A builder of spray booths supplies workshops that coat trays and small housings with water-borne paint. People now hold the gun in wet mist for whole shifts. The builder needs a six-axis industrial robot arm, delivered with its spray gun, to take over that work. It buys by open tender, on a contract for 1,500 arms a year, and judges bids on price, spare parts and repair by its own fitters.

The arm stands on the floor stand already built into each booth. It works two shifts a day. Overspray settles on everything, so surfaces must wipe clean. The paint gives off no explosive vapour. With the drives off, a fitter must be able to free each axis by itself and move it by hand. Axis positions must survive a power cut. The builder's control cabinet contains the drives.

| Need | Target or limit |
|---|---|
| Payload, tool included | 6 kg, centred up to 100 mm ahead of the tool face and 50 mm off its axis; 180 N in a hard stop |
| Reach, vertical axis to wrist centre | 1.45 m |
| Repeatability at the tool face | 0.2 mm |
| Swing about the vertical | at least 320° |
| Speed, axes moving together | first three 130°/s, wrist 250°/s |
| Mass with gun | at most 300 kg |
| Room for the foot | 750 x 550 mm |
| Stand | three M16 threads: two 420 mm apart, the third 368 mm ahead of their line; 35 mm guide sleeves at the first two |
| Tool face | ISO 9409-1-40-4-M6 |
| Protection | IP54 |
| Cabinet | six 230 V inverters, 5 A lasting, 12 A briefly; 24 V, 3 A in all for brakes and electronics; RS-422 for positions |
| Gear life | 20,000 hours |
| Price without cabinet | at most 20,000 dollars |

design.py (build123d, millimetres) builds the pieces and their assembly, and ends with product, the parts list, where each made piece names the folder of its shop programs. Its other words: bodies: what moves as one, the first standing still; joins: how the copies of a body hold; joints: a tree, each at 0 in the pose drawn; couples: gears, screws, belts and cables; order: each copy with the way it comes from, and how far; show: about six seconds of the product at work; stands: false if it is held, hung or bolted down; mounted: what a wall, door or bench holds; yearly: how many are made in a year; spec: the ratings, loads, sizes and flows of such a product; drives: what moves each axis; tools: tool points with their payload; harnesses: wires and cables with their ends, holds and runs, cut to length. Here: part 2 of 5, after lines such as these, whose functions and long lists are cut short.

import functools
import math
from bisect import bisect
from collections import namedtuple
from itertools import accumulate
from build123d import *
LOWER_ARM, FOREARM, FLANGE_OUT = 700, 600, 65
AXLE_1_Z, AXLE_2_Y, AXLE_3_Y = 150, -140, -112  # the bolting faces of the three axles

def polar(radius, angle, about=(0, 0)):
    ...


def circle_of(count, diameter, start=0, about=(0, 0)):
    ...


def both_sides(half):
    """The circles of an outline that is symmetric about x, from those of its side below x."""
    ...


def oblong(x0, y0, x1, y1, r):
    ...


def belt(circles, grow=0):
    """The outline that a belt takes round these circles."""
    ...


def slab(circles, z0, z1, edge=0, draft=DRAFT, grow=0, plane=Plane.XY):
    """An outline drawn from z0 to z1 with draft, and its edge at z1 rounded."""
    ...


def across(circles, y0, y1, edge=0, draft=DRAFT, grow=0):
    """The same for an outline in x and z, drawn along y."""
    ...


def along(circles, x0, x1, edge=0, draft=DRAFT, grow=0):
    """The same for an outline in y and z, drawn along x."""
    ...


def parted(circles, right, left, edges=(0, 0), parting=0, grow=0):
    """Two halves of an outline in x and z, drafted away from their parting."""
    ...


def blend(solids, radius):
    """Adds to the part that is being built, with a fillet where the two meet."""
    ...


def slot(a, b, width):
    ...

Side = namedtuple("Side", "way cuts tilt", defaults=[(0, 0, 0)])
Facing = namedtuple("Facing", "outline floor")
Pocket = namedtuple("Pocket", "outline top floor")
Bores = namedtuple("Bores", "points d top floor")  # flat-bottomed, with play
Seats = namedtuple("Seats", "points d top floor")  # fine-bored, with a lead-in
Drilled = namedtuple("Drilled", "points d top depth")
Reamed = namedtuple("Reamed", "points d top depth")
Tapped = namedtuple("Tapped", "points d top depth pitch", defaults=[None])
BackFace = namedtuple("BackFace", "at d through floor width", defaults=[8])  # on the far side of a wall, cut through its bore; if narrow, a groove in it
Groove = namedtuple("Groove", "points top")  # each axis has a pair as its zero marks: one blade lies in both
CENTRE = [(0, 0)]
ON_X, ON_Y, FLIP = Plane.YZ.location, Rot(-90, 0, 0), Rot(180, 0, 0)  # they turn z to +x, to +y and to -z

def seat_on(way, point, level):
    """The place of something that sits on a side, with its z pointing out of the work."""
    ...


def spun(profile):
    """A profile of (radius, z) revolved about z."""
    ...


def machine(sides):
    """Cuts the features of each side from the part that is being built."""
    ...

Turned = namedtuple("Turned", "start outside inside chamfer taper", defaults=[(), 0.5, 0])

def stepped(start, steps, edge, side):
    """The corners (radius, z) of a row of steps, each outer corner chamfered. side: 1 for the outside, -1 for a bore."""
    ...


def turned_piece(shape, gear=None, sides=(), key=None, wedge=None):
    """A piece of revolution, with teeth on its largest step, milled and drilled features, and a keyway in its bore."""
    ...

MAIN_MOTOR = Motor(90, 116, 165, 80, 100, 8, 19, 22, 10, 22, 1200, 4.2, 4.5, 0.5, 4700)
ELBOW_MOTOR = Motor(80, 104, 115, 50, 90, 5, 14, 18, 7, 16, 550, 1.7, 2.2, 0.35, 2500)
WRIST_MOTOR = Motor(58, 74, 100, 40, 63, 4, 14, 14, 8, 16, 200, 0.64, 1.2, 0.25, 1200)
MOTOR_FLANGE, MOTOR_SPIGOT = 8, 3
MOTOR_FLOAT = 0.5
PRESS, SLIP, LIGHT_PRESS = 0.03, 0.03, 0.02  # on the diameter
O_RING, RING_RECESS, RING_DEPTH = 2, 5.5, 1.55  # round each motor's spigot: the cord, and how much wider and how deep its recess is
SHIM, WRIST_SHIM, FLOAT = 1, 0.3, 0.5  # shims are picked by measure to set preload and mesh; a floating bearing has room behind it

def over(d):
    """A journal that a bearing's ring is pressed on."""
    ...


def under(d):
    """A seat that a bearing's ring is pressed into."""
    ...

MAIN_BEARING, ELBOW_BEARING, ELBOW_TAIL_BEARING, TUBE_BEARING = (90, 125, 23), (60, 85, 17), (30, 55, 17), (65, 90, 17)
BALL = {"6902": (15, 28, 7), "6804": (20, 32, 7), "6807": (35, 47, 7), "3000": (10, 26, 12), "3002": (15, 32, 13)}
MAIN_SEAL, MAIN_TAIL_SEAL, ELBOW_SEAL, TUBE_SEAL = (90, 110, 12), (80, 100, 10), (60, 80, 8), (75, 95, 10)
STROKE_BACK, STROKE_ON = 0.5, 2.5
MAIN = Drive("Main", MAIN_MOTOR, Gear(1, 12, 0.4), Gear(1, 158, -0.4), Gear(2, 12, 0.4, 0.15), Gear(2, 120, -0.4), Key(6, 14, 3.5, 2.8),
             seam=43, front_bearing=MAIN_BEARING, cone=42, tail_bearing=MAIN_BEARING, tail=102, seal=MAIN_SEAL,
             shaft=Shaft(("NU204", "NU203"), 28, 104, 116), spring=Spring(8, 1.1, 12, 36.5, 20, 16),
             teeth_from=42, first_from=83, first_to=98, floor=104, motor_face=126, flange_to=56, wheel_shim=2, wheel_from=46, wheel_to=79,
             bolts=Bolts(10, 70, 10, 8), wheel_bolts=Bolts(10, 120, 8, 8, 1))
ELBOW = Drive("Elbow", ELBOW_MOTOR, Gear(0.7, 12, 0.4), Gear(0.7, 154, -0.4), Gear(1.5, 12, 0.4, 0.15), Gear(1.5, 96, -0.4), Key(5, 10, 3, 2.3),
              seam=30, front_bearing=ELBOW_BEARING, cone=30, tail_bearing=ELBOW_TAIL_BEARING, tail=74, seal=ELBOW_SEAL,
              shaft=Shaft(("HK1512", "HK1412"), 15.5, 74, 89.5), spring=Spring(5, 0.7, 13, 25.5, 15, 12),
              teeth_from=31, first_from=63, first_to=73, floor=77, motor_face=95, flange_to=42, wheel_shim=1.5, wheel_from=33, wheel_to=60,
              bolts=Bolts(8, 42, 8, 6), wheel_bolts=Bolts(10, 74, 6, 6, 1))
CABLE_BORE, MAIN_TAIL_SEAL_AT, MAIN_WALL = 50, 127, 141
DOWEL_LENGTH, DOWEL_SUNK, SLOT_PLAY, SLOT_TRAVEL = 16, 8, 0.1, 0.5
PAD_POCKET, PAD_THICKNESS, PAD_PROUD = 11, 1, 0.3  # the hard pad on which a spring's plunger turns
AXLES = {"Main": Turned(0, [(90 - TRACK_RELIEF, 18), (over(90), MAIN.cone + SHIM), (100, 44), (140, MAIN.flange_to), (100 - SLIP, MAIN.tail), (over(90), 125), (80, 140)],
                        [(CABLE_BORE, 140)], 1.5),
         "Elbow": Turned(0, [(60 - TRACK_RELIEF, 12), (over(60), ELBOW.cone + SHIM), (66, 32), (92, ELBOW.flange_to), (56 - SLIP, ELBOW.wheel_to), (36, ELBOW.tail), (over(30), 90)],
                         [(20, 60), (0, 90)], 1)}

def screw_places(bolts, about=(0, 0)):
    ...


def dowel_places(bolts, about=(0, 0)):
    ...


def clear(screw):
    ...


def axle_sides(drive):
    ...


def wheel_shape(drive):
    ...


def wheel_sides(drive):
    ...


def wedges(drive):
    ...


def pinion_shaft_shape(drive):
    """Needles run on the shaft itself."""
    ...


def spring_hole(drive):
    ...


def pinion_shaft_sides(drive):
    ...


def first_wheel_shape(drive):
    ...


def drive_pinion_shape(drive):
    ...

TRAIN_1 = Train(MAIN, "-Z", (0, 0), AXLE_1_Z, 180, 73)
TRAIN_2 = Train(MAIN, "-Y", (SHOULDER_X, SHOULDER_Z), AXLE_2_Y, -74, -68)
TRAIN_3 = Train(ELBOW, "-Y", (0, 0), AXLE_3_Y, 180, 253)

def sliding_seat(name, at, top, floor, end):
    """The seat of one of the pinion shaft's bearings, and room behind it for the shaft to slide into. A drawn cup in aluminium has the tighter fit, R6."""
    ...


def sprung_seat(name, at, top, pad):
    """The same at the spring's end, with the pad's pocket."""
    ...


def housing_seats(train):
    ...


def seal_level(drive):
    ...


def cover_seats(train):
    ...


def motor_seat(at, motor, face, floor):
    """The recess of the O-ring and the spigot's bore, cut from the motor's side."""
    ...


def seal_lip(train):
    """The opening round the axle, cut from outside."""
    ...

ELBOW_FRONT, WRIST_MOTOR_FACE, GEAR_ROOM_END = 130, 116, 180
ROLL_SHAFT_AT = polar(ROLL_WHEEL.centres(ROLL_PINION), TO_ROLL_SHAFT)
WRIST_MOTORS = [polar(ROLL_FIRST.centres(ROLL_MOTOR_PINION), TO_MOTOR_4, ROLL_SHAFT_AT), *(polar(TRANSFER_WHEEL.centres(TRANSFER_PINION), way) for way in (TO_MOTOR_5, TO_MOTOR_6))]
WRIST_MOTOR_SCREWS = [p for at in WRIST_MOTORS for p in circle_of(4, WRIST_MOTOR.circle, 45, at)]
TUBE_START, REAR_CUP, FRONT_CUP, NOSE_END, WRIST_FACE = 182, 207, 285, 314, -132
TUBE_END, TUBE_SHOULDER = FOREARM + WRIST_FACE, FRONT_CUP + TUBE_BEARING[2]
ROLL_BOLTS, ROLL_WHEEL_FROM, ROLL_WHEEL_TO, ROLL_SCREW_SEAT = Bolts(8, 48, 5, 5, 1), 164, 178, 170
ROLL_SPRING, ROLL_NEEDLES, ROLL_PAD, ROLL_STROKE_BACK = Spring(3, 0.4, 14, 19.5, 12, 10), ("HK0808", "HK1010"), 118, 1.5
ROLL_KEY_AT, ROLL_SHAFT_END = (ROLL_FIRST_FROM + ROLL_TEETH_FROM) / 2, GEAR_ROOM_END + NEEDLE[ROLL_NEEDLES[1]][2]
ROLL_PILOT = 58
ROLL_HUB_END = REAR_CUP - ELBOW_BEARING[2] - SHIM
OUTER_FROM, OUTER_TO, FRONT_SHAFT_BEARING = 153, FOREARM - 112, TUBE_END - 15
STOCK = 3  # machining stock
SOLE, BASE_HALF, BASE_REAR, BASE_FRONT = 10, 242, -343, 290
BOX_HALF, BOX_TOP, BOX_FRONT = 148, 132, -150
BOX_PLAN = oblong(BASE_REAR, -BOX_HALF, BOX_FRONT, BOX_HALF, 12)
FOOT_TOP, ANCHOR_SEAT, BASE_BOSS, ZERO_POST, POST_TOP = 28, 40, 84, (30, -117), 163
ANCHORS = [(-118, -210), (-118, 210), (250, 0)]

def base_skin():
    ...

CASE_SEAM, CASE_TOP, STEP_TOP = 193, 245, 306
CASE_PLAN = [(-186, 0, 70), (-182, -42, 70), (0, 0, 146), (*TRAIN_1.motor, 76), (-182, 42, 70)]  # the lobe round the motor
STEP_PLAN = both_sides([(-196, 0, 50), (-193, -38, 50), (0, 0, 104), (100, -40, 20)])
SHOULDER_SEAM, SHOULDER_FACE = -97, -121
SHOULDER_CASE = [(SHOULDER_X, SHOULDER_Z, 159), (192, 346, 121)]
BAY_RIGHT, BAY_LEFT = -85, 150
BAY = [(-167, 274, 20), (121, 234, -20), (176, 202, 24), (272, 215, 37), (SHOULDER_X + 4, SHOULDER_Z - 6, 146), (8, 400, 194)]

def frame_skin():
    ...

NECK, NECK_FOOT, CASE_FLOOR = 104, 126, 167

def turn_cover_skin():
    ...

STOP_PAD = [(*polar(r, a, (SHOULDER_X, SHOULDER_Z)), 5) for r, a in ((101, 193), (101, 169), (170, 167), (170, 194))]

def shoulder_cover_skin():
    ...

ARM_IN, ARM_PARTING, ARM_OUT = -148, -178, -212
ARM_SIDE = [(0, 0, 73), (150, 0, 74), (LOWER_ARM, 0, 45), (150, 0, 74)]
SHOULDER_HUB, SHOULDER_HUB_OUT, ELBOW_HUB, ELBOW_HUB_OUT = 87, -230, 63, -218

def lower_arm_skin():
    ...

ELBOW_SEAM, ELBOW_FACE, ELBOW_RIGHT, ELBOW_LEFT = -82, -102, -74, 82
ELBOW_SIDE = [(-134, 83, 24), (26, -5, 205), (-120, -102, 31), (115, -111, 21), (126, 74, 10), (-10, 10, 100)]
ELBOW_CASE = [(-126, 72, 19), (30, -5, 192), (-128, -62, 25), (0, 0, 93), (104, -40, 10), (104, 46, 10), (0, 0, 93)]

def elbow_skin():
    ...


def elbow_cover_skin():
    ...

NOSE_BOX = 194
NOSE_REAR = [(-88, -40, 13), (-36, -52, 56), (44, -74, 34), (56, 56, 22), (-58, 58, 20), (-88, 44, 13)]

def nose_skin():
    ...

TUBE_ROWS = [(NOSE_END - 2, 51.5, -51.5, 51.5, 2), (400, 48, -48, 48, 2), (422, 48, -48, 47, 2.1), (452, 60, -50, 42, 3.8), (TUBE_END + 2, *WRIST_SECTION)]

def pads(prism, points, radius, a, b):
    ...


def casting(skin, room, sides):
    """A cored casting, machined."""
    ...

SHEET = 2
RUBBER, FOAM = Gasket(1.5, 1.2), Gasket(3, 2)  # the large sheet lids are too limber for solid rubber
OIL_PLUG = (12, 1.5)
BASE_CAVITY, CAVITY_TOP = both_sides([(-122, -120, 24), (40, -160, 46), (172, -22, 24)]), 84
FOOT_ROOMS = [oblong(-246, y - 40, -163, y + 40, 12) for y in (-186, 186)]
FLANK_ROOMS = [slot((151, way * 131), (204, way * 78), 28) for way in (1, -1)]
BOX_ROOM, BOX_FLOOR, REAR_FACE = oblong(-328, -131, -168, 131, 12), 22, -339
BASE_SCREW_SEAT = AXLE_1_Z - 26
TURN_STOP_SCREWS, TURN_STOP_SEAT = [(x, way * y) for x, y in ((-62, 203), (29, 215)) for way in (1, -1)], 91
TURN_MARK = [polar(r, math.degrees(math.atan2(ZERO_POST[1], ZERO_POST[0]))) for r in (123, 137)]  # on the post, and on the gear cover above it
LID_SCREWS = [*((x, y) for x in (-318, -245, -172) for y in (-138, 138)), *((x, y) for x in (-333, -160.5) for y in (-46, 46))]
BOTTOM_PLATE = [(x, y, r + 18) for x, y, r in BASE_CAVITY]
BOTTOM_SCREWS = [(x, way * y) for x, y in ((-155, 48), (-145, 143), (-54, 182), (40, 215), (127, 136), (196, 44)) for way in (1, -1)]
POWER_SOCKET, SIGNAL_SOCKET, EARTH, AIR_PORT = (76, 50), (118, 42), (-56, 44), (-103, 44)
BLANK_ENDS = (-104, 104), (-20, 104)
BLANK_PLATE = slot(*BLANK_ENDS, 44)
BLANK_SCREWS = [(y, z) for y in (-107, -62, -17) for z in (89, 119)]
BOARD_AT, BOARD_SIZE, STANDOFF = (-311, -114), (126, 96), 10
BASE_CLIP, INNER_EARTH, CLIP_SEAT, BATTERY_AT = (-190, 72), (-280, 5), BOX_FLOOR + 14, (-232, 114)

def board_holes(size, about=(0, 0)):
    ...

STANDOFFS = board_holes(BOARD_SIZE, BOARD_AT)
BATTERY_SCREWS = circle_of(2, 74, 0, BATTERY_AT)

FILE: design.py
BASE_SIDES = [
    Side("+Z", [Facing([(0, 0, BASE_BOSS)], AXLE_1_Z), Facing(BOX_PLAN, BOX_TOP), Seats(CENTRE, CABLE_BORE, AXLE_1_Z, BASE_SCREW_SEAT - 1),
                Bores(ANCHORS, 36, ANCHOR_SEAT + 1, ANCHOR_SEAT - 1), Bores([INNER_EARTH], 22, CLIP_SEAT + 1, CLIP_SEAT - 2), Tapped([INNER_EARTH], 6, CLIP_SEAT - 2, 11),
                Drilled(screw_places(MAIN.bolts), clear(10), AXLE_1_Z, AXLE_1_Z - BASE_SCREW_SEAT + STOCK + 1), Reamed(dowel_places(MAIN.bolts), MAIN.bolts.dowel, AXLE_1_Z, DOWEL_SUNK + 1),
                Tapped(LID_SCREWS, 5, BOX_TOP, 10), Tapped(STANDOFFS, 3, BOX_FLOOR, 7.5), Tapped([BASE_CLIP], 5, CLIP_SEAT, 10), Tapped(BATTERY_SCREWS, 4, BOX_FLOOR, 7.5),
                Bores(TURN_STOP_SCREWS, 22, TURN_STOP_SEAT + 8, TURN_STOP_SEAT), Tapped(TURN_STOP_SCREWS, 12, TURN_STOP_SEAT, 20), Groove(TURN_MARK, POST_TOP)]),
    Side("-Z", [*(Facing([(*p, 42)], 0) for p in ANCHORS), Bores(CENTRE, 92, BASE_SCREW_SEAT - 6, BASE_SCREW_SEAT),
                Seats(ANCHORS[:2], 35, 0, 10),  # for the guide sleeves
                Drilled(ANCHORS, clear(16), 0, ANCHOR_SEAT + 2), Tapped(BOTTOM_SCREWS, 5, SOLE, 10)]),
    Side("-X", [Facing(oblong(-BASE_HALF, SOLE - 2, BASE_HALF, BOX_TOP + 2, 2), REAR_FACE), Pocket(slot(*BLANK_ENDS, 18), REAR_FACE, REAR_FACE + 12),
                Tapped([POWER_SOCKET], 36, REAR_FACE, 15, 1.5), Tapped([SIGNAL_SOCKET], 20, REAR_FACE, 18, 1.5), Tapped([EARTH], 6, REAR_FACE, 14),
                Tapped([AIR_PORT], OIL_PLUG[0], REAR_FACE, 15, OIL_PLUG[1]), Tapped(BLANK_SCREWS, 4, REAR_FACE, 13),
                Drilled([(way * y, 118) for y in (180, 206) for way in (1, -1)], 6, -259, 8)])]


@functools.cache
def base_room():
    with BuildPart() as room:
        add(slab(BASE_CAVITY, SOLE - 1, CAVITY_TOP, 10))
        add(slab([(0, 0, 72)], CAVITY_TOP - 1, BASE_SCREW_SEAT - STOCK, 6, 18))
        add([slab(outline, SOLE - 1, 70, 8) for outline in FOOT_ROOMS + FLANK_ROOMS])
        add([slab(oblong(-243, y - 37, -186, y + 37, 12), 50, 106, 8) for y in (-186, 186)])
        add(slab(BOX_ROOM, BOX_TOP + STOCK + 1, BOX_FLOOR, 4, 0))
        add(along(oblong(-20, BOX_FLOOR + 4, 100, CAVITY_TOP - 4, 10), -180, -115, draft=0))
        add([slab([(*p, 10)], BOX_FLOOR - 1, CLIP_SEAT, draft=4) for p in (BASE_CLIP, INNER_EARTH)], mode=Mode.SUBTRACT)
    return room.part


def make_base():
    return casting(base_skin(), base_room(), BASE_SIDES)


def flat_piece(outline, holes, d, thickness, grow=0, window=None):
    """A lid or a gasket."""
    with BuildPart() as piece:
        with BuildSketch():
            add(Face(belt(outline, grow)))
            if window:
                add(Face(belt(outline, window)), mode=Mode.SUBTRACT)
            with Locations(*holes):
                Circle(d / 2, mode=Mode.SUBTRACT)
        extrude(amount=thickness)
    return piece.part


def make_box_lid():
    return flat_piece(BOX_PLAN, LID_SCREWS, clear(5), SHEET, -3.5)


def make_box_gasket():
    return flat_piece([(x, y, r + 8) for x, y, r in oblong(BASE_REAR + 8, 8 - BOX_HALF, BOX_FRONT - 8, BOX_HALF - 8, 12)], LID_SCREWS, clear(5), FOAM.free, -4, -17)


def make_bottom_plate():
    return flat_piece(BOTTOM_PLATE, BOTTOM_SCREWS, clear(5), SHEET)


def make_bottom_gasket():
    return flat_piece(BOTTOM_PLATE, BOTTOM_SCREWS, clear(5), FOAM.free, -2, -16)


def make_blank_gasket():
    return flat_piece(BLANK_PLATE, BLANK_SCREWS, clear(4), RUBBER.free, -0.5, -13)


def make_blank_plate():
    return flat_piece(BLANK_PLATE, BLANK_SCREWS, clear(4), SHEET)


LINER_LENGTH, LINER_WALL, LINER_SEAT, LINER_FLANGE, LINER_LIP, LINER_DRAFT = 178, 2.5, 3, 62, 1, 0.6


def make_cable_liner():
    """It hangs in the first axle, and keeps the harness off the steel and off the base's edge."""
    r = CABLE_BORE / 2
    foot = r - LINER_LENGTH * math.tan(math.radians(LINER_DRAFT))
    with BuildPart() as liner:
        with BuildSketch(Plane.XZ):
            Polygon((foot - LINER_WALL, -LINER_LENGTH), (foot, -LINER_LENGTH), (r + PRESS, -LINER_SEAT), (r + PRESS, 0), (LINER_FLANGE / 2, 0),
                    (LINER_FLANGE / 2 - 0.1, LINER_WALL), (r - LINER_WALL, LINER_WALL), align=None)
            fillet(vertices().group_by(Axis.Y)[0], LINER_LIP)
            fillet(vertices().group_by(Axis.Y)[-1].sort_by(Axis.X)[0], 3)
        revolve(axis=Axis.Z)
    return liner.part


def board_piece(size):
    return flat_piece(oblong(0, 0, *size, 2), board_holes(size), 3.2, BOARD_THICKNESS)


BOARD_THICKNESS = 1.6


def make_measurement_board():
    return board_piece(BOARD_SIZE)


def make_brake_board():
    return board_piece(BRAKE_BOARD_SIZE)


# ---------------------------------------------------------------- frame and its covers
def on_rim(outline, inset, shares):
    """Points at these shares of the way round an outline, inside its edge."""
    rim = belt(outline, -inset)
    return [(round((rim @ s).X), round((rim @ s).Y)) for s in shares]


CASE_SCREWS, CASE_DOWELS = on_rim(CASE_PLAN, 10, [(k + 0.6) / 14 for k in range(14)]), on_rim(CASE_PLAN, 11, (0.58, 0.08))
SHOULDER_SCREWS = [(106, 628), (35, 580), (2, 496), (24, 409), (71, 334), (133, 253), (210, 238), (290, 296), (301, 391), (298, 486), (266, 578), (196, 627)]
SHOULDER_DOWELS, SHOULDER_PLUGS = [(178, 632), (102, 288)], [(254, 268), (228, 562)]
BAY_SCREWS = [(-175, 320), (-161, 470), (-50, 573), (130, 613), (281, 525), (291, 364), (290, 199), (168, 197), (10, 265)]
# The oil of axis 1 stands up to the filler, above both upper bearings. Their pockets vent into a header, whose air takes up the oil's expansion
FILLER, FILLER_SEAT, TAIL_VENT = (-206, 286), 82, (-56, -5)
HEADER, HEADER_FOOT, HEADER_TOP, HEADER_WALL = oblong(-176, -76, -50, 8, 12), oblong(-260, -120, -50, 8, 12), 345, 7
HEADER_NECKS = [slot((-208, -47), (-208, 47), 46), [(-100, -50, 14)]]
FRAME_CLIP, FRAME_EARTH, FRAME_CLIP_SEAT, WALL = (-22, 490), (-75, 505), -14, 10
# The hose's wires part from the frame's at a plate on two posts. Each plug is small enough to pass the gland's hole in a cover
PLUG_PLATE, PLATE_POSTS, POST_LENGTH, PLATE_SHEET, PLATE_CLIP = oblong(222, 400, 270, 540, 4), [(246, 408), (246, 532)], 70, 1.5, (120, 568)
PLATE_FACE = FRAME_CLIP_SEAT + POST_LENGTH + PLATE_SHEET
PLUG_WINDOWS = {"Mini-Fit 2x3": (14.2, 10), "Micro-Fit 2x5": (16.3, 7.3), "Mega-Fit 2x1": (13.1, 7.7)}
PARTING_PLUGS = {"earth link": ("Mega-Fit 2x1", (235, 512)), **{f"{name} link {n}": (kind, (x, 555 - 21 * n))
                                                              for name, kind, x in (("motor", "Mini-Fit 2x3", 235), ("resolver", "Micro-Fit 2x5", 257)) for n in range(3, 7)}}
ACCESS_CAP, ACCESS_SEAT, ACCESS_CORE = (16, 4), 5, 10  # in the roof, above each screw of motor 1, in bosses that are cored from below
FEED_RIM, FEED_RIM_DEPTH = 17, 20  # a rim inside the shoulder case's joint face feeds its screw bosses as they freeze
MOTOR_1_FACE, MOTOR_2_FACE = AXLE_1_Z + MAIN.motor_face, AXLE_2_Y + MAIN.motor_face


def gear_case_cuts(train, outline, screws, dowels):
    seam, cup, seal = (train.zero + level for level in (MAIN.seam, MAIN.tail + MAIN_BEARING[2], MAIN_TAIL_SEAL_AT + MAIN_TAIL_SEAL[2]))
    return [Facing(outline, seam), *housing_seats(train), Seats([train.axle], MAIN_TAIL_SEAL[1], cup, seal), Bores([train.axle], MAIN_TAIL_SEAL[0] + 4, seal, train.zero + MAIN_WALL + 1),
            Tapped(screws, 8, seam, 16), Reamed(dowels, 8, seam, DOWEL_SUNK)]


def under_roof(at, depth):
    """The level that lies so deep in the bay's roof at this x."""
    x, z, r = BAY[-1]
    return math.floor(z + math.sqrt((r - depth) ** 2 - (x - at) ** 2))


def access_level(screw):
    """Where the roof's slope leaves a whole ring round a cap."""
    return under_roof(screw[0] - ACCESS_CAP[0] / 2 - 1, 4)


def access_cuts(screw):
    d, level = ACCESS_CAP[0], access_level(screw)
    return [Bores([screw], d + 2, level + 40, level), Seats([screw], d, level, level - ACCESS_SEAT), Bores([screw], d - 2, level - ACCESS_SEAT, level - 26)]


FRAME_SIDES = [
    Side("+Y", [Facing(BAY, BAY_LEFT), Bores([TRAIN_2.motor], MAIN_MOTOR.corner + 4, 10, MOTOR_2_FACE), *motor_seat(TRAIN_2.motor, MAIN_MOTOR, MOTOR_2_FACE, AXLE_2_Y + MAIN.floor - 3.5),
                Bores([FILLER], 20, FILLER_SEAT + 9, FILLER_SEAT), Tapped([FILLER], OIL_PLUG[0], FILLER_SEAT, 17, OIL_PLUG[1]),
                Bores([FRAME_EARTH], 26, FRAME_CLIP_SEAT + 1, FRAME_CLIP_SEAT - 2), Tapped([FRAME_EARTH], 6, FRAME_CLIP_SEAT - 2, 11),
                Tapped(TRAIN_2.motor_screws, MAIN_MOTOR.screw, MOTOR_2_FACE, 14), Tapped([FRAME_CLIP, PLATE_CLIP, *PLATE_POSTS], 5, FRAME_CLIP_SEAT, 10), Tapped(BAY_SCREWS, 6, BAY_LEFT, 12)]),
    Side("-Y", gear_case_cuts(TRAIN_2, SHOULDER_CASE, SHOULDER_SCREWS, SHOULDER_DOWELS)),
    Side("-Z", [*gear_case_cuts(TRAIN_1, CASE_PLAN, CASE_SCREWS, CASE_DOWELS), Bores([TRAIN_1.motor], MAIN_MOTOR.spigot + MOTOR_FLOAT, AXLE_1_Z + MAIN.floor, MOTOR_1_FACE + STOCK + 1),
                BackFace(TRAIN_1.motor, MAIN_MOTOR.corner + 4, MAIN_MOTOR.spigot, MOTOR_1_FACE), BackFace(TRAIN_1.motor, MAIN_MOTOR.spigot + RING_RECESS, MAIN_MOTOR.spigot, MOTOR_1_FACE - RING_DEPTH),
                Drilled([TAIL_VENT], 5, AXLE_1_Z + MAIN.tail + MAIN_BEARING[2], 18), Drilled([TRAIN_1.shaft], 5, AXLE_1_Z + MAIN.shaft.end + STROKE_ON, 9),
                Tapped(TRAIN_1.motor_screws, MAIN_MOTOR.screw, AXLE_1_Z + MAIN.floor, 25)]),  # through, with sealed threads
    Side("+Z", [cut for screw in TRAIN_1.motor_screws for cut in access_cuts(screw)])]


def cored_seats(prism, train):
    """The cored holes of a main drive's tail bearing, seal and motor."""
    levels = [train.zero + s for s in (MAIN.floor - 1, MAIN.tail + MAIN_BEARING[2] - STOCK, MAIN_WALL + 1)]
    return [*pads(prism, [train.axle], MAIN_BEARING[1] / 2 - STOCK, *levels[:2]), *pads(prism, [train.axle], MAIN_TAIL_SEAL[0] / 2 - 1, levels[0], levels[2]),
            *pads(prism, [train.motor], MAIN_MOTOR.spigot / 2 - STOCK, levels[0], levels[2])]


def seat_bosses(prism, train):
    start = train.zero + MAIN.floor + 2
    return [*pads(prism, [train.axle], MAIN_BEARING[1] / 2 + 9, start, train.zero + MAIN_WALL), *pads(prism, [train.shaft], 29, start, train.zero + MAIN.motor_face - 1),
            *pads(prism, [train.motor], MAIN_MOTOR.corner / 2, start, train.zero + MAIN.motor_face + STOCK)]


@functools.cache
def frame_room():
    """Two gear chambers, the oil header and the motor bay"""
    roof, back = AXLE_1_Z + MAIN.floor, AXLE_2_Y + MAIN.floor
    step = slab(STEP_PLAN, roof + WALL + 1, STEP_TOP - 6, 4, 0, -8)
    with BuildPart() as header:
        add([step & slab(HEADER_FOOT, roof, HEADER_TOP, draft=0), slab(HEADER, roof + WALL + 1, HEADER_TOP, 5, 0)])
        add(seat_bosses(slab, TRAIN_1), mode=Mode.SUBTRACT)
        add([slab(neck, CASE_TOP - 6, STEP_TOP - 7, 4, 0) for neck in HEADER_NECKS])
    with BuildPart() as bay:
        add([across(BAY, BAY_LEFT + STOCK + 1, BAY_RIGHT + 7, 5, 0, -WALL), step.split(Plane.YZ.offset(BAY[0][0]))])
        add([slab(HEADER_FOOT, roof, HEADER_TOP + HEADER_WALL, 8, 0, HEADER_WALL),
             *(slab([(*p, 12.5)], access_level(p) - WALL, access_level(p) + 40, draft=0) for p in TRAIN_1.motor_screws)], mode=Mode.SUBTRACT)
        add(across(SHOULDER_CASE, SHOULDER_SEAM, back + 8, 5, 0, -2), mode=Mode.SUBTRACT)
        add(pads(across, [TRAIN_2.motor], 54, SHOULDER_SEAM, back + 6), mode=Mode.SUBTRACT)
        add([*seat_bosses(slab, TRAIN_1), *seat_bosses(across, TRAIN_2)], mode=Mode.SUBTRACT)
        add([*pads(across, BAY_SCREWS, 9, BAY_LEFT - 20, BAY_LEFT + 9), *pads(across, [FRAME_CLIP, FRAME_EARTH], 12, BAY_RIGHT, FRAME_CLIP_SEAT),
             *pads(across, [PLATE_CLIP, *PLATE_POSTS], 7, back, FRAME_CLIP_SEAT)], mode=Mode.SUBTRACT)
    with BuildPart() as lower:
        add(slab(CASE_PLAN, CASE_SEAM - 12, CASE_TOP - 5, 0, 0, -WALL))
        add(slab([(0, 0, 100), (*TRAIN_1.motor, 57), (*TRAIN_1.shaft, 83)], CASE_TOP - 6, roof, 3, 0))
        add(pads(slab, CASE_SCREWS + CASE_DOWELS, 10, CASE_SEAM - 13, CASE_TOP), mode=Mode.SUBTRACT)
    with BuildPart() as upper:
        add([across(SHOULDER_CASE, SHOULDER_SEAM + FEED_RIM_DEPTH, back, 4, 0, -WALL), across(SHOULDER_CASE, SHOULDER_SEAM - STOCK - 1, back - 4, 0, 0, -FEED_RIM)])
        add(pads(across, SHOULDER_SCREWS + SHOULDER_DOWELS, 10, SHOULDER_SEAM - 9, SHOULDER_SEAM + 26), mode=Mode.SUBTRACT)
    with BuildPart() as room:
        add([bay.part, lower.part, header.part, upper.part, *cored_seats(slab, TRAIN_1), *cored_seats(across, TRAIN_2)])
        add([slab([(*p, ACCESS_CORE / 2)], access_level(p) - WALL - 1, under_roof(p[0], 8), 3, 3) for p in TRAIN_1.motor_screws])
    return room.part


def make_frame():
    return casting(frame_skin(), frame_room(), FRAME_SIDES)


def make_plug_plate():
    """The housings of the frame's wires snap into its windows."""
    with BuildPart() as plate:
        add(flat_piece(PLUG_PLATE, PLATE_POSTS, clear(5), PLATE_SHEET))
        with BuildSketch():
            for kind, at in PARTING_PLUGS.values():
                with Locations(at):
                    Rectangle(*PLUG_WINDOWS[kind])
        extrude(amount=PLATE_SHEET, mode=Mode.SUBTRACT)
    return plate.part


COVER_GRIP = 12  # under the heads of the gear covers' screws
CASE_PLUG = (-205, -48)
TURN_COVER_SIDES = [
    Side("+Z", [Facing(CASE_PLAN, CASE_SEAM), Drilled(CASE_SCREWS, clear(8), CASE_SEAM, 27)]),
    Side("+Z", [*cover_seats(TRAIN_1), Reamed(CASE_DOWELS, 8, CASE_SEAM, DOWEL_SUNK + 1)]),
    Side("-Z", [seal_lip(TRAIN_1), Bores(CASE_SCREWS, 20, CASE_FLOOR - 1, CASE_SEAM - COVER_GRIP), Bores([CASE_PLUG], 20, CASE_FLOOR - 1, CASE_FLOOR + 1),
                Tapped([CASE_PLUG], OIL_PLUG[0], CASE_FLOOR + 1, 15, OIL_PLUG[1]), Groove(TURN_MARK, CASE_FLOOR)])]


@functools.cache
def turn_cover_room():
    cup = AXLE_1_Z + MAIN.teeth_from - MAIN_BEARING[2]
    with BuildPart() as room:
        add(slab(CASE_PLAN, CASE_SEAM + STOCK + 1, CASE_FLOOR + 9, 4, 0, -25))
        add(slab([(0, 0, NECK - 8)], CASE_FLOOR + 10, AXLE_1_Z + 11, 4, 0))
        add([*pads(slab, CENTRE, MAIN_BEARING[1] / 2 + 10, AXLE_1_Z, CASE_SEAM + 9), *pads(slab, [TRAIN_1.shaft], 33, AXLE_1_Z, CASE_SEAM + 9)], mode=Mode.SUBTRACT)
        add([*pads(slab, CENTRE, MAIN_BEARING[1] / 2 - STOCK, cup + STOCK, CASE_SEAM + STOCK + 1), *pads(slab, CENTRE, MAIN_SEAL[0] / 2 - 1, AXLE_1_Z, cup + 9)])
        add(slab([(0, 0, NECK - 9)], NECK_FOOT - 1, AXLE_1_Z + 2, 3))
    return room.part


def make_turn_gear_cover():
    return casting(turn_cover_skin(), turn_cover_room(), TURN_COVER_SIDES)


STOP_WAY, STOP_R, STOP_HALF, STOP_HEIGHT = 240, (95, 138), 11, 26
STOP_BOLT = polar(118, STOP_WAY, TRAIN_2.axle)


def sector(radii, half_angle, r, way=0, about=(0, 0), grow=0):
    """A piece of a ring between two rays, with straight ends and rounded corners."""
    slope, lean = math.tan(math.radians(half_angle)), math.cos(math.radians(half_angle))
    corners = both_sides([(x, r / lean - x * slope, r) for x in (radii[0] + r, radii[1] - r)])
    return [(*polar(math.hypot(x, y), way + math.degrees(math.atan2(y, x)), about), r + grow) for x, y, _ in corners]


# Two tenons under the stop take the arm's blow into a web between the cover's bearing boss and its rim; the bolt holds the stop down
TENON_R, TENON_ANGLE, TENON_WIDTH, TENON_HEIGHT = (102, 131), 7.5, 10, 6
STOP_WEB = slot(*(polar(r, STOP_WAY, TRAIN_2.axle) for r in (60, 160)), 60)


def stop_tenons(way=0, about=(0, 0), play=0):
    return [slot(*(polar(r, way + side * TENON_ANGLE, about) for r in TENON_R[::side]), TENON_WIDTH - play) for side in (1, -1)]


STOP_SEAT = SHOULDER_FACE + 2
SHOULDER_MARK, ELBOW_MARK = (70, 87), (45, 63)  # radii of the zero marks, in the gaps between the lower arm and the gear covers
STOP_BED = [(*polar(r, STOP_WAY + a, TRAIN_2.axle), 7) for r, a in ((97, -20), (135, -21), (135, -8), (135, 8), (135, 21), (97, 20))]

SHOULDER_COVER_SIDES = [
    Side("+Y", [Facing(SHOULDER_CASE, SHOULDER_SEAM), Drilled(SHOULDER_SCREWS, clear(8), SHOULDER_SEAM, 25), Tapped(SHOULDER_PLUGS, OIL_PLUG[0], SHOULDER_SEAM, 27, OIL_PLUG[1])]),
    Side("+Y", [*cover_seats(TRAIN_2), Reamed(SHOULDER_DOWELS, 8, SHOULDER_SEAM, 25)]),
    Side("-Y", [seal_lip(TRAIN_2), Pocket(STOP_PAD, SHOULDER_FACE - 1, SHOULDER_FACE + 3), Pocket(STOP_BED, AXLE_2_Y, STOP_SEAT),
                Bores(SHOULDER_SCREWS, 22, SHOULDER_FACE - 1, SHOULDER_SEAM - COVER_GRIP), Bores(SHOULDER_PLUGS, 22, SHOULDER_FACE - 1, SHOULDER_FACE + 4),
                Tapped([STOP_BOLT], 10, STOP_SEAT, 15.5), *(Pocket(tenon, STOP_SEAT, STOP_SEAT + TENON_HEIGHT + 0.5) for tenon in stop_tenons(STOP_WAY, TRAIN_2.axle)),
                Tapped([(40, 499), (40, 473), (8, 470)], 6, SHOULDER_FACE + 3, 10), Drilled([(191, 345)], 5, SHOULDER_FACE, 3),
                Groove([polar(r, 0, TRAIN_2.axle) for r in SHOULDER_MARK], AXLE_2_Y + 2)])]


@functools.cache
def shoulder_cover_room():
    cup, top = AXLE_2_Y + MAIN.teeth_from - MAIN_BEARING[2], SHOULDER_SEAM + STOCK + 1
    with BuildPart() as room:
        add(across(SHOULDER_CASE, top, SHOULDER_FACE + 8, 4, 0, -27))
        for points, r in (([TRAIN_2.axle], MAIN_BEARING[1] / 2 + 10), ([TRAIN_2.shaft], 33), (SHOULDER_PLUGS, 16), ([(34, 486)], 26)):
            add(pads(across, points, r, SHOULDER_FACE, top + 1), mode=Mode.SUBTRACT)
        add(across(STOP_WEB, SHOULDER_FACE, top + 1, draft=0), mode=Mode.SUBTRACT)
        add([*pads(across, [TRAIN_2.axle], MAIN_BEARING[1] / 2 - STOCK, cup + STOCK, top), *pads(across, [TRAIN_2.axle], MAIN_SEAL[0] / 2 - 1, AXLE_2_Y + 1, cup + 9)])
    return room.part


def make_shoulder_gear_cover():
    return casting(shoulder_cover_skin(), shoulder_cover_room(), SHOULDER_COVER_SIDES)


STOP_BLOCK, SHOULDER_DAMPER = sector(STOP_R, STOP_HALF, 2), sector((STOP_R[0] + 1, STOP_R[1] + 2), STOP_HALF / 2, 2)
STOP_SIDES = [Side("+Z", [Bores([(118, 0)], 22, STOP_HEIGHT, 12), Drilled([(118, 0)], clear(10), STOP_HEIGHT, STOP_HEIGHT + 1)])]
STOP_TENONS = stop_tenons(play=SLOT_PLAY)
ELBOW_DAMPER, ELBOW_DAMPERS, ELBOW_DAMPER_HEIGHT = oblong(-9, -8, 9, 8, 3.5), [(100, -24), (100, 24)], 21
WRIST_DAMPER, WRIST_DAMPER_SEAT, WRIST_DAMPER_HEIGHT = oblong(-56, -10, -42, 10, 3.5), 32, 4  # the flange meets them a degree beyond its range


def block_piece(outline, height, sides=()):
    with BuildPart() as piece:
        extrude(Face(belt(outline)), height)
        machine(sides)
    return piece.part


def make_shoulder_stop():
    with BuildPart() as stop:
        add(block_piece(STOP_BLOCK, STOP_HEIGHT, STOP_SIDES))
        add([slab(tenon, 0, -TENON_HEIGHT, draft=0) for tenon in STOP_TENONS])
    return stop.part


def make_shoulder_damper():
    return block_piece(SHOULDER_DAMPER, STOP_HEIGHT)


def make_elbow_damper():
    return block_piece(ELBOW_DAMPER, ELBOW_DAMPER_HEIGHT)


def make_wrist_damper():
    return block_piece(WRIST_DAMPER, WRIST_DAMPER_HEIGHT)


# The motor covers are shallow trays, each with a hood that turns the hose into the bay
Tray = namedtuple("Tray", "outline grow seat depth screws hood_from hood_to hose_z turn")
TRAY_WALL, TRAY_GRIP, HOOD_HEIGHT, HOOD_HALF, GLAND_THREAD, GLAND_WALL, GLAND_LEAN = 5, 9, 56, 33, (32, 1.5), 7, 22
BAY_TRAY = Tray(BAY, -3.5, BAY_LEFT + RUBBER.fitted, 16, BAY_SCREWS, -15, 130, 528, 0)


def gland_point(tray):
    return Pos(tray.hood_from, tray.seat + tray.depth + HOOD_HEIGHT / 2, tray.hose_z)


def gland_seat(tray):
    """The gland leans outward, so that the hose swings clear of the hood."""
    return Rot(0, -tray.turn, 0) * gland_point(tray) * Rot(0, 0, -GLAND_LEAN) * seat_on("-X", (0, 0), 0)


def hood(tray, inside=0):
    outline, top = oblong(tray.hood_from - 50, tray.hose_z - HOOD_HALF, tray.hood_to, tray.hose_z + HOOD_HALF, 28), tray.seat + tray.depth
    body = Rot(0, -tray.turn, 0) * across(outline, top - 3 - inside, top + HOOD_HEIGHT - inside, 20 - inside, grow=-inside)
    return body.split(Plane(gland_seat(tray)).offset(-GLAND_WALL if inside else 2), Keep.BOTTOM)


def tray_skin(tray):
    with BuildPart() as skin:
        add(across(tray.outline, tray.seat - 2, tray.seat + tray.depth, 5, 3, tray.grow))
        blend(hood(tray), 6)
    return skin.part


def tray_room(tray):
    with BuildPart() as room:
        add(across(tray.outline, tray.seat - 3, tray.seat + tray.depth - TRAY_WALL, 0, grow=tray.grow - 6))
        add([across([(*p, 9)], tray.seat - 4, tray.seat + tray.depth, draft=-3) for p in tray.screws], mode=Mode.SUBTRACT)
        add(hood(tray, TRAY_WALL))
    return room.part


def tray_sides(tray):
    level, *at = (Rot(0, 0, GLAND_LEAN) * gland_point(tray)).position
    tilt = tuple((Rot(0, 0, GLAND_LEAN) * Rot(0, tray.turn, 0)).orientation)
    return [Side("-Y", [Facing(tray.outline, tray.seat), Drilled(tray.screws, clear(6), tray.seat, tray.depth + 1)]),
            Side("+Y", [Bores(tray.screws, 12, tray.seat + tray.depth + 7, tray.seat + TRAY_GRIP)]),
            Side("-X", [Bores([at], 46, level - 3, level), Tapped([at], GLAND_THREAD[0], level, 15, GLAND_THREAD[1])], tilt)]


# One button for each brake, on the side away from the arm, with their board below them inside the cover
BRAKE_BOARD_AT, BRAKE_BOARD_SIZE, BRAKE_BUTTONS, BUTTON_THREAD = (0, 310), (100, 64), [(22 * k - 5, 430) for k in range(6)], (12, 0.75)
BRAKE_STANDOFFS, TRAY_TOP = board_holes(BRAKE_BOARD_SIZE, BRAKE_BOARD_AT), BAY_TRAY.seat + BAY_TRAY.depth
BRAKE_BOARD_SEAT, BUTTON_SEAT = TRAY_TOP - 11.5, TRAY_TOP - 1.5


def frame_cover_sides():
    inner, outer, gland = tray_sides(BAY_TRAY)
    inner.cuts.extend([Bores(BRAKE_STANDOFFS, 14, BAY_TRAY.seat, BRAKE_BOARD_SEAT), Tapped(BRAKE_STANDOFFS, 3, BRAKE_BOARD_SEAT, 7.5)])
    outer.cuts.extend([Bores(BRAKE_BUTTONS, 16, TRAY_TOP + 1, BUTTON_SEAT), Tapped(BRAKE_BUTTONS, BUTTON_THREAD[0], BUTTON_SEAT, 9, BUTTON_THREAD[1])])
    return [inner, outer, gland]


def frame_cover_room():
    with BuildPart() as room:
        add(tray_room(BAY_TRAY))
        add([across([(*p, 5.5)], TRAY_TOP, BRAKE_BOARD_SEAT - 1.5, draft=3) for p in BRAKE_STANDOFFS], mode=Mode.SUBTRACT)
        add(across(slot(BRAKE_BUTTONS[0], BRAKE_BUTTONS[-1], 22), TRAY_TOP, TRAY_TOP - 8, 2, 3), mode=Mode.SUBTRACT)
    return room.part


def make_frame_motor_cover():
    return casting(tray_skin(BAY_TRAY), frame_cover_room(), frame_cover_sides())


def tray_gasket(tray):
    with BuildSketch() as window:
        add(Face(belt(tray.outline, tray.grow - 6.5)))
        with Locations(*tray.screws):
            Circle(7.5, mode=Mode.SUBTRACT)
        offset(amount=-2)
        offset(amount=2)
    with BuildPart() as gasket:
        with BuildSketch():
            add(Face(belt(tray.outline, tray.grow - 0.5)))
            add(window.sketch, mode=Mode.SUBTRACT)
            with Locations(*tray.screws):
                Circle(clear(6) / 2, mode=Mode.SUBTRACT)
        extrude(amount=RUBBER.free)
    return gasket.part


def make_frame_gasket():
    return tray_gasket(BAY_TRAY)


# ---------------------------------------------------------------- gears of axes 1 to 3
def output_wheel(drive):
    return turned_piece(wheel_shape(drive), drive.wheel, wheel_sides(drive), wedge=wedges(drive)[1])


def pinion_shaft(drive):
    return turned_piece(pinion_shaft_shape(drive), drive.pinion, [*pinion_shaft_sides(drive), Side("-Z", [spring_hole(drive)])], wedge=wedges(drive)[0])


def wheel_shim(drive):
    """Cut from sheets in steps of a quarter of a millimetre."""
    bolts, pilot = drive.wheel_bolts, wheel_shape(drive).inside[1][0]
    half_width = (bolts.circle - pilot - 1) / 2
    return flat_piece([(0, 0, bolts.circle / 2)], circle_of(bolts.places, bolts.circle), clear(bolts.screw), drive.wheel_shim, half_width, -half_width)


def coil(spring):
    return ring(spring.outside - 2 * spring.wire, spring.outside, spring.fitted)


def make_main_preload_spring():
    return coil(MAIN.spring)


def make_elbow_preload_spring():
    return coil(ELBOW.spring)


def make_roll_preload_spring():
    return coil(ROLL_SPRING)


def make_main_wheel_shim():
    return wheel_shim(MAIN)


def make_elbow_wheel_shim():
    return wheel_shim(ELBOW)


def make_thrust_pad():
    return block_piece([(0, 0, PAD_POCKET / 2 - 0.15)], PAD_THICKNESS)


def make_main_axle():
    return turned_piece(AXLES["Main"], sides=axle_sides(MAIN))


def make_main_wheel():
    return output_wheel(MAIN)


def make_main_pinion_shaft():
    return pinion_shaft(MAIN)


def make_main_first_wheel():
    return turned_piece(first_wheel_shape(MAIN), MAIN.first, key=MAIN.key)


def make_main_motor_pinion():
    return turned_piece(drive_pinion_shape(MAIN), MAIN.motor_pinion)


def make_elbow_axle():
    return turned_piece(AXLES["Elbow"], sides=axle_sides(ELBOW))


def make_elbow_wheel():
    return output_wheel(ELBOW)


def make_elbow_pinion_shaft():
    return pinion_shaft(ELBOW)


def make_elbow_first_wheel():
    return turned_piece(first_wheel_shape(ELBOW), ELBOW.first, key=ELBOW.key)


def make_elbow_motor_pinion():
    return turned_piece(drive_pinion_shape(ELBOW), ELBOW.motor_pinion)


# ---------------------------------------------------------------- lower arm
ARM_WALL, ELBOW_AT, CORE_HOLE = 10, (LOWER_ARM, 0), (360, 0)
SHOULDER_SCREW_SEAT, ELBOW_SCREW_SEAT = AXLE_2_Y - 22, AXLE_3_Y - 18
Cap = namedtuple("Cap", "d bore seat")
SHOULDER_CAP, ELBOW_CAP, CAP_LAND, CAP_WALL, CAP_BEAD = Cap(122, 112, SHOULDER_HUB_OUT + 2), Cap(126, 100, ELBOW_HUB_OUT), 12, 3, 0.5
CAP_SKIRT, BEAD_RADIUS = CAP_LAND + 4, 25
LOWER_ARM_SIDES = [
    Side("+Y", [Bores(CENTRE, 2 * SHOULDER_HUB + 2, AXLE_2_Y + STOCK + 1, AXLE_2_Y), Facing(slot((LOWER_ARM - 55, 0), ELBOW_AT, 2 * ELBOW_HUB), AXLE_3_Y),
                Seats([CORE_HOLE], 40, ARM_IN, ARM_IN - ARM_WALL - 1), Groove([(0, -r) for r in SHOULDER_MARK], AXLE_2_Y), Groove([(LOWER_ARM + r, 0) for r in ELBOW_MARK], AXLE_3_Y),
                *(cut for drive, at, face in ((MAIN, (0, 0), AXLE_2_Y), (ELBOW, ELBOW_AT, AXLE_3_Y)) for cut in (
                    Drilled(screw_places(drive.bolts, at), clear(drive.bolts.screw), face, 27), Reamed(dowel_places(drive.bolts, at), drive.bolts.dowel, face, DOWEL_SUNK + 1)))]),
    Side("-Y", [Facing([(*ELBOW_AT, ELBOW_HUB)], ELBOW_HUB_OUT), Bores(CENTRE, SHOULDER_CAP.d + 3, SHOULDER_HUB_OUT - 1, SHOULDER_CAP.seat),
                *(cut for cap, at in ((SHOULDER_CAP, (0, 0)), (ELBOW_CAP, ELBOW_AT)) for cut in (
                    Seats([at], cap.bore, cap.seat, cap.seat + CAP_LAND + 3), BackFace(at, cap.bore + 3, cap.bore, cap.seat + CAP_LAND))),
                Bores(CENTRE, 92, SHOULDER_SCREW_SEAT - 5, SHOULDER_SCREW_SEAT), Bores([ELBOW_AT], 60, ELBOW_SCREW_SEAT - 5, ELBOW_SCREW_SEAT)])]


@functools.cache
def lower_arm_room():
    with BuildPart() as room:
        add(parted(ARM_SIDE, ARM_OUT + ARM_WALL, ARM_IN - ARM_WALL, (5, 5), ARM_PARTING, -ARM_WALL))
        add(pads(across, CENTRE, 70, AXLE_2_Y, SHOULDER_SCREW_SEAT - 2), mode=Mode.SUBTRACT)
        for cap, at, floor in ((SHOULDER_CAP, (0, 0), ARM_PARTING - 2), (ELBOW_CAP, ELBOW_AT, ELBOW_SCREW_SEAT - 2)):
            add(across([(*at, cap.bore / 2 + 2)], cap.seat + CAP_LAND + 2, floor, 5, 0))
            add(pads(across, [at], cap.bore / 2 - STOCK, cap.seat - STOCK - 1, cap.seat + CAP_LAND + 3))
        add(pads(across, [CORE_HOLE], 17, ARM_IN + 1, ARM_PARTING))
    return room.part


def make_lower_arm():
    return casting(lower_arm_skin(), lower_arm_room(), LOWER_ARM_SIDES)


PRESSURE_RING = 4  # steel under the axles' screws, which would sink into the aluminium


def pressure_ring(bolts):
    return flat_piece([(0, 0, bolts.circle / 2)], screw_places(bolts), clear(bolts.screw), PRESSURE_RING, bolts.screw + 0.5, -bolts.screw - 0.5)


def make_shoulder_pressure_ring():
    return pressure_ring(MAIN.bolts)


def make_elbow_pressure_ring():
    return pressure_ring(ELBOW.bolts)


def cap_piece(cap):
    """A disc with a thin skirt, whose four short beads snap behind the land of the hub's bore. Their 45 degree backs let it be prised off."""
    r, bore = cap.d / 2, cap.bore / 2
    bead = spun([(BEAD_RADIUS - 1.2, 1.2 - CAP_LAND), (BEAD_RADIUS + CAP_BEAD, -CAP_LAND - CAP_BEAD), (BEAD_RADIUS - 1.2, -CAP_SKIRT)])
    with BuildPart() as piece:
        with PolarLocations(bore - BEAD_RADIUS, 4, 45):
            add(bead)
        Cylinder(bore - 1, 2 * CAP_SKIRT, mode=Mode.SUBTRACT)
        with BuildSketch(Plane.XZ):
            Polygon((0, 0), (bore - 1.9, 0), (bore - 1.7, -CAP_SKIRT), (bore - 0.35, -CAP_SKIRT), (bore - 0.15, 0), (r, 0), (r - 0.05, CAP_WALL - 1), (r - 1, CAP_WALL), (0, CAP_WALL), align=None)
            fillet(vertices().filter_by_position(Axis.Y, 0, 0).filter_by_position(Axis.X, 1, bore), 0.5)
        revolve(axis=Axis.Z)
    return piece.part


def make_shoulder_cap():
    return cap_piece(SHOULDER_CAP)


def make_elbow_cap():
    return cap_piece(ELBOW_CAP)


# ---------------------------------------------------------------- elbow housing, its covers and its nose
ELBOW_CHAMBER, CHAMBER_STOCK = [(0, 0, 75), (*TRAIN_3.shaft, 56), (*TRAIN_3.motor, 14)], 2  # milled round both wheels
ELBOW_TAIL_BOSS = AXLE_3_Y + ELBOW.tail + ELBOW_TAIL_BEARING[2] + 7
ELBOW_SCREWS = [(-128, -62), (-137, -28), (-131, 38), (-109, 62), (-78, 70), (27, 77), (56, 62), (82, 17), (69, -47), (10, -82), (-50, -79)]
ELBOW_REAR_SCREW, ELBOW_DOWELS, ELBOW_PLUGS, ELBOW_GRIP = (-152, 6), [(40, -72), (-132, 72)], [(-38, -55), (-105, 16)], 10
ELBOW_BAY_SCREWS = [(-138, 91), (-167, 10), (-112, -121), (-10, -121), (90, -120), (122, -20), (70, 83), (-30, 97)]
ELBOW_LID = [*ELBOW_SIDE[:3], (118, -118, 14), (122, 75, 10), ELBOW_SIDE[-1]]  # its front rim lies on the front wall as machined
ELBOW_TRAY = Tray(ELBOW_LID, -2, ELBOW_LEFT + RUBBER.fitted, 25, ELBOW_BAY_SCREWS, -70, 46, 60, 50)
ELBOW_EARTH, ELBOW_EARTH_SEAT = (-90, 86), 50
NOSE_SCREWS, NOSE_DOWELS, NOSE_SCREW_SEAT = [(-92, -42), (-92, 25), (-70, 48), (58, 46), (56, -72)], [(-70, 20), (66, 14)], 186
NOSE_PLUGS = [(141, -20), (160, -86)]  # the case is filled to the first with the forearm hanging down, and drained at the second
# The wrist motors' pad on the front wall reaches past the O-ring and the screws of motor 5; the cutter's round corner lies beyond it
MOTOR_PAD_TOP, MOTOR_PAD_RUN_OUT = 68, 11
FIXTURE_HOLES = [(-116, 76), (-150, -14), (98, -32), (96, 40)]  # closed by the gear cover
ELBOW_SIDES = [
    Side("-Y", [Pocket(oblong(-175, -105, 114.5, 105, 11), ELBOW_FACE, ELBOW_SEAM),
                *(Bores([(x, z)], 2 * r, ELBOW_SEAM, AXLE_3_Y + ELBOW.floor) for x, z, r in ELBOW_CHAMBER[:2]), *housing_seats(TRAIN_3),
                Bores(CENTRE, 48, AXLE_3_Y + ELBOW.tail + ELBOW_TAIL_BEARING[2], AXLE_3_Y + ELBOW.tail + ELBOW_TAIL_BEARING[2] + 2),
                Tapped([*ELBOW_SCREWS, ELBOW_REAR_SCREW], 6, ELBOW_SEAM, 12), Reamed(ELBOW_DOWELS, 6, ELBOW_SEAM, DOWEL_SUNK), Drilled(FIXTURE_HOLES, clear(5), ELBOW_SEAM, 19)]),
    Side("+Y", [Facing(ELBOW_SIDE, ELBOW_LEFT), Pocket(oblong(WRIST_MOTOR_FACE - 24, -121, WRIST_MOTOR_FACE, MOTOR_PAD_TOP + MOTOR_PAD_RUN_OUT, 10.5), ELBOW_LEFT, -25),
                Bores([TRAIN_3.motor], ELBOW_MOTOR.corner + 4, AXLE_3_Y + ELBOW.motor_face + 9, AXLE_3_Y + ELBOW.motor_face),
                *motor_seat(TRAIN_3.motor, ELBOW_MOTOR, AXLE_3_Y + ELBOW.motor_face, AXLE_3_Y + ELBOW.motor_face - MOTOR_SPIGOT - 1),
                Bores([TRAIN_3.motor], 20, AXLE_3_Y + ELBOW.motor_face, AXLE_3_Y + ELBOW.floor - 4),
                Tapped(TRAIN_3.motor_screws, ELBOW_MOTOR.screw, AXLE_3_Y + ELBOW.motor_face, 10), Tapped(ELBOW_BAY_SCREWS, 6, ELBOW_LEFT, 12),
                Bores([ELBOW_EARTH], 22, ELBOW_EARTH_SEAT + 3, ELBOW_EARTH_SEAT), Tapped([ELBOW_EARTH], 6, ELBOW_EARTH_SEAT, 11)]),
    Side("+X", [Facing(oblong(ELBOW_FACE, -135, ELBOW_LEFT, 90, 5), ELBOW_FRONT), Bores(WRIST_MOTORS, WRIST_MOTOR.spigot + MOTOR_FLOAT, ELBOW_FRONT, WRIST_MOTOR_FACE - 1),
                *(BackFace(at, WRIST_MOTOR.spigot + RING_RECESS, WRIST_MOTOR.spigot, WRIST_MOTOR_FACE + RING_DEPTH) for at in WRIST_MOTORS),
                *sprung_seat(ROLL_NEEDLES[0], ROLL_SHAFT_AT, ELBOW_FRONT, ROLL_PAD),
                Tapped(WRIST_MOTOR_SCREWS, WRIST_MOTOR.screw, ELBOW_FRONT, ELBOW_FRONT - WRIST_MOTOR_FACE + 2),  # through, with sealed threads
                Tapped(NOSE_SCREWS, 8, ELBOW_FRONT, 19), Reamed(NOSE_DOWELS, 6, ELBOW_FRONT, DOWEL_SUNK)])]


@functools.cache
def elbow_room():
    """The gear chamber of axis 3 and the bay of four motors"""
    floor = AXLE_3_Y + ELBOW.floor
    with BuildPart() as room:
        add(across(ELBOW_SIDE, ELBOW_LEFT + STOCK + 1, ELBOW_RIGHT + 9, draft=0, grow=-8))
        add([along(oblong(-100, -150, 100, 150, 5), WRIST_MOTOR_FACE + 1, 150, draft=0), along(oblong(-100, -110, 100, MOTOR_PAD_TOP, 5), WRIST_MOTOR_FACE - 2, 150, draft=0)], mode=Mode.SUBTRACT)
        add(across(ELBOW_CHAMBER, ELBOW_SEAM, floor + 7, 5, 0, 8), mode=Mode.SUBTRACT)
        add([*pads(across, CENTRE, 36, floor, ELBOW_TAIL_BOSS), *pads(across, [TRAIN_3.shaft], 18, floor, AXLE_3_Y + ELBOW.motor_face + 2),
             *pads(across, [TRAIN_3.motor], ELBOW_MOTOR.corner / 2, floor + 2, AXLE_3_Y + ELBOW.motor_face + 2),
             *pads(across, [p for p in ELBOW_BAY_SCREWS if p[0] < WRIST_MOTOR_FACE], 8, ELBOW_LEFT - 19, ELBOW_LEFT + 9),
             across(slot(ELBOW_EARTH, polar(20, 90, ELBOW_EARTH), 18), ELBOW_EARTH_SEAT - 17, ELBOW_EARTH_SEAT + 2, draft=0)], mode=Mode.SUBTRACT)
        add(across(ELBOW_CHAMBER, ELBOW_SEAM - STOCK - 1, floor, 2, 0, -CHAMBER_STOCK))
        add(pads(across, CENTRE, ELBOW_TAIL_BEARING[1] / 2 - STOCK, floor - 1, floor + 13))
    return room.part


def make_elbow_housing():
    return casting(elbow_skin(), elbow_room(), ELBOW_SIDES)


JACKING_HOLE = (-107, -75)  # a screw here lifts the cover off its sealant
ELBOW_COVER_SIDES = [
    Side("+Y", [Facing(ELBOW_CASE, ELBOW_SEAM), Drilled([*ELBOW_SCREWS, ELBOW_REAR_SCREW], clear(6), ELBOW_SEAM, 21), Tapped(ELBOW_PLUGS, OIL_PLUG[0], ELBOW_SEAM, 23, OIL_PLUG[1]),
                Tapped([JACKING_HOLE], 6, ELBOW_SEAM, 23)]),
    Side("+Y", [*cover_seats(TRAIN_3), Reamed(ELBOW_DOWELS, 6, ELBOW_SEAM, 21)]),
    Side("-Y", [seal_lip(TRAIN_3), Bores(ELBOW_SCREWS, 15, ELBOW_FACE - 1, ELBOW_SEAM - ELBOW_GRIP), Pocket(slot(ELBOW_REAR_SCREW, (-153, -10), 14), ELBOW_FACE - 1, ELBOW_SEAM - ELBOW_GRIP),
                *(Pocket([(x + u, z + w, r) for x, z, r in ELBOW_DAMPER], ELBOW_FACE - 20, ELBOW_FACE + 2) for u, w in ELBOW_DAMPERS),
                Bores(ELBOW_PLUGS, 18, ELBOW_FACE - 1, ELBOW_FACE + 3), Groove([(0, r) for r in ELBOW_MARK], AXLE_3_Y + 2)])]


def elbow_cover_room():
    step, top = AXLE_3_Y + seal_level(ELBOW) + STOCK, ELBOW_SEAM + STOCK + 1
    narrow, wide = ELBOW_SEAL[0] / 2 - 1, ELBOW_SEAL[1] / 2 - STOCK
    return ON_Y * spun([(0, AXLE_3_Y + 1), (narrow, AXLE_3_Y + 1), (narrow, step), (wide, step), (wide, top), (0, top)])


def make_elbow_gear_cover():
    return casting(elbow_cover_skin(), elbow_cover_room(), ELBOW_COVER_SIDES)


def make_elbow_motor_cover():
    return casting(tray_skin(ELBOW_TRAY), tray_room(ELBOW_TRAY), tray_sides(ELBOW_TRAY))


def make_elbow_gasket():
    return tray_gasket(ELBOW_TRAY)


NOSE_CHAMBER = [(*ROLL_SHAFT_AT, 47), (*WRIST_MOTORS[0], 14), (*WRIST_MOTORS[2], 21), (*WRIST_MOTORS[1], 21), (0, 0, 57)]
HOSE_COUPLING, NOSE_LEFT, NOSE_PLUG_SEATS = (150, 28), 73, (73, 66)
NOSE_SIDES = [
    Side("-X", [Facing(NOSE_REAR, ELBOW_FRONT), Seats(CENTRE, under(ELBOW_BEARING[1]), GEAR_ROOM_END, REAR_CUP),
                *sliding_seat(ROLL_NEEDLES[1], ROLL_SHAFT_AT, GEAR_ROOM_END, ROLL_SHAFT_END, ROLL_SHAFT_END + STROKE_ON),
                Drilled(NOSE_SCREWS, clear(8), ELBOW_FRONT, NOSE_SCREW_SEAT - ELBOW_FRONT + 1), Reamed(NOSE_DOWELS, 6, ELBOW_FRONT, DOWEL_SUNK + 1)]),
    Side("+X", [Facing([(0, 0, 52)], NOSE_END - 0.5), Seats(CENTRE, TUBE_SEAL[1], NOSE_END - 0.5, TUBE_SHOULDER + 1), Seats(CENTRE, under(TUBE_BEARING[1]), TUBE_SHOULDER + 1, FRONT_CUP),
                Bores(NOSE_SCREWS, 20, NOSE_BOX + 8, NOSE_SCREW_SEAT), Groove([(0, 51), (0, 55)], NOSE_END - 0.5)]),
    Side("+Y", [Bores([HOSE_COUPLING], 26, 80, NOSE_LEFT), Tapped([HOSE_COUPLING], 8, NOSE_LEFT, 12),
                *(cut for plug, seat in zip(NOSE_PLUGS, NOSE_PLUG_SEATS) for cut in (Bores([plug], 18, 80, seat), Tapped([plug], OIL_PLUG[0], seat, 17, OIL_PLUG[1]))),
                Drilled(NOSE_PLUGS[1:], 8, NOSE_PLUG_SEATS[1], 54)])]


@functools.cache
def nose_room():
    with BuildPart() as room:
        add([along(NOSE_CHAMBER, ELBOW_FRONT - STOCK - 1, GEAR_ROOM_END, 2, 0), along([(0, 0, 56)], ELBOW_FRONT - STOCK - 1, GEAR_ROOM_END, 2, 0)])
        add([*pads(along, CENTRE, ELBOW_BEARING[1] / 2 - STOCK, GEAR_ROOM_END - 1, NOSE_END), *pads(along, CENTRE, TUBE_BEARING[1] / 2 - STOCK, FRONT_CUP + STOCK, NOSE_END + 3)])
        add(ON_X * spun([(0, REAR_CUP + 6), (39, REAR_CUP + 6), (45, REAR_CUP + 16), (42, FRONT_CUP - 14), (39, FRONT_CUP - 6), (0, FRONT_CUP - 6)]))
    return room.part


def make_elbow_nose():
    return casting(nose_skin(), nose_room(), NOSE_SIDES)


# ---------------------------------------------------------------- forearm
SLEEVE_BORE = 69
SEAL_SLEEVE = Turned(TUBE_SHOULDER, [(TUBE_SEAL[0], NOSE_END + 0.5)], [(SLEEVE_BORE, NOSE_END + 0.5)], 0.8)  # a hard track for the lip
# The journal rises in steps, so that the sleeve and each cone pass freely up to their own seats
TUBE_JOURNAL = [(ROLL_PILOT - SLIP, ROLL_HUB_END + FLOAT), (over(ELBOW_BEARING[0]), REAR_CUP + 3), (63, FRONT_CUP - 1), (over(TUBE_BEARING[0]), TUBE_SHOULDER),
                (SLEEVE_BORE + 2 * PRESS, NOSE_END + 0.5)]
WRIST_SCREWS, WRIST_DOWELS, WRIST_SCREW_SEAT = [(49, 24), (-49, 24), (42, -39), (-42, -39)], [(34, 26), (-34, 26)], TUBE_END - 12
WRIST_SCREW_POCKETS = [Pocket(oblong(TUBE_END - 40, y - 9, WRIST_SCREW_SEAT, y + 9, 4.5), math.copysign(55, z), z - math.copysign(5, z)) for y, z in WRIST_SCREWS]
HOSE_GUIDE, HOSE_GUIDE_SEAT = (445, 7), 41

TUBE_SIDES = [
    Side("+X", [Facing(oblong(-62, -52, 62, 44, 5), TUBE_END), Seats(CENTRE, BALL["6804"][1], TUBE_END, FRONT_SHAFT_BEARING - FLOAT), Drilled(WRIST_SCREWS, clear(5), TUBE_END, 13),
                Reamed(WRIST_DOWELS, 5, TUBE_END, DOWEL_SUNK + 1)]),
    Side("-X", [Tapped(screw_places(ROLL_BOLTS), ROLL_BOLTS.screw, TUBE_START, 15), Reamed(dowel_places(ROLL_BOLTS), ROLL_BOLTS.dowel, TUBE_START, DOWEL_SUNK)]),
    Side("+Z", [*WRIST_SCREW_POCKETS[:2], Pocket(slot((HOSE_GUIDE[0], 13), (HOSE_GUIDE[0], -21), 11), 55, HOSE_GUIDE_SEAT), Tapped([HOSE_GUIDE], 5, HOSE_GUIDE_SEAT, 10),
                Groove([(NOSE_END - 1, 0), (NOSE_END + 9, 0)], TUBE_ROWS[0][3])]),
    Side("-Z", WRIST_SCREW_POCKETS[2:])]


def journal_corners():
    return [*stepped(TUBE_START, TUBE_JOURNAL, 1, 1)[:-2], (TUBE_JOURNAL[-1][0] / 2, NOSE_END + 0.5)]
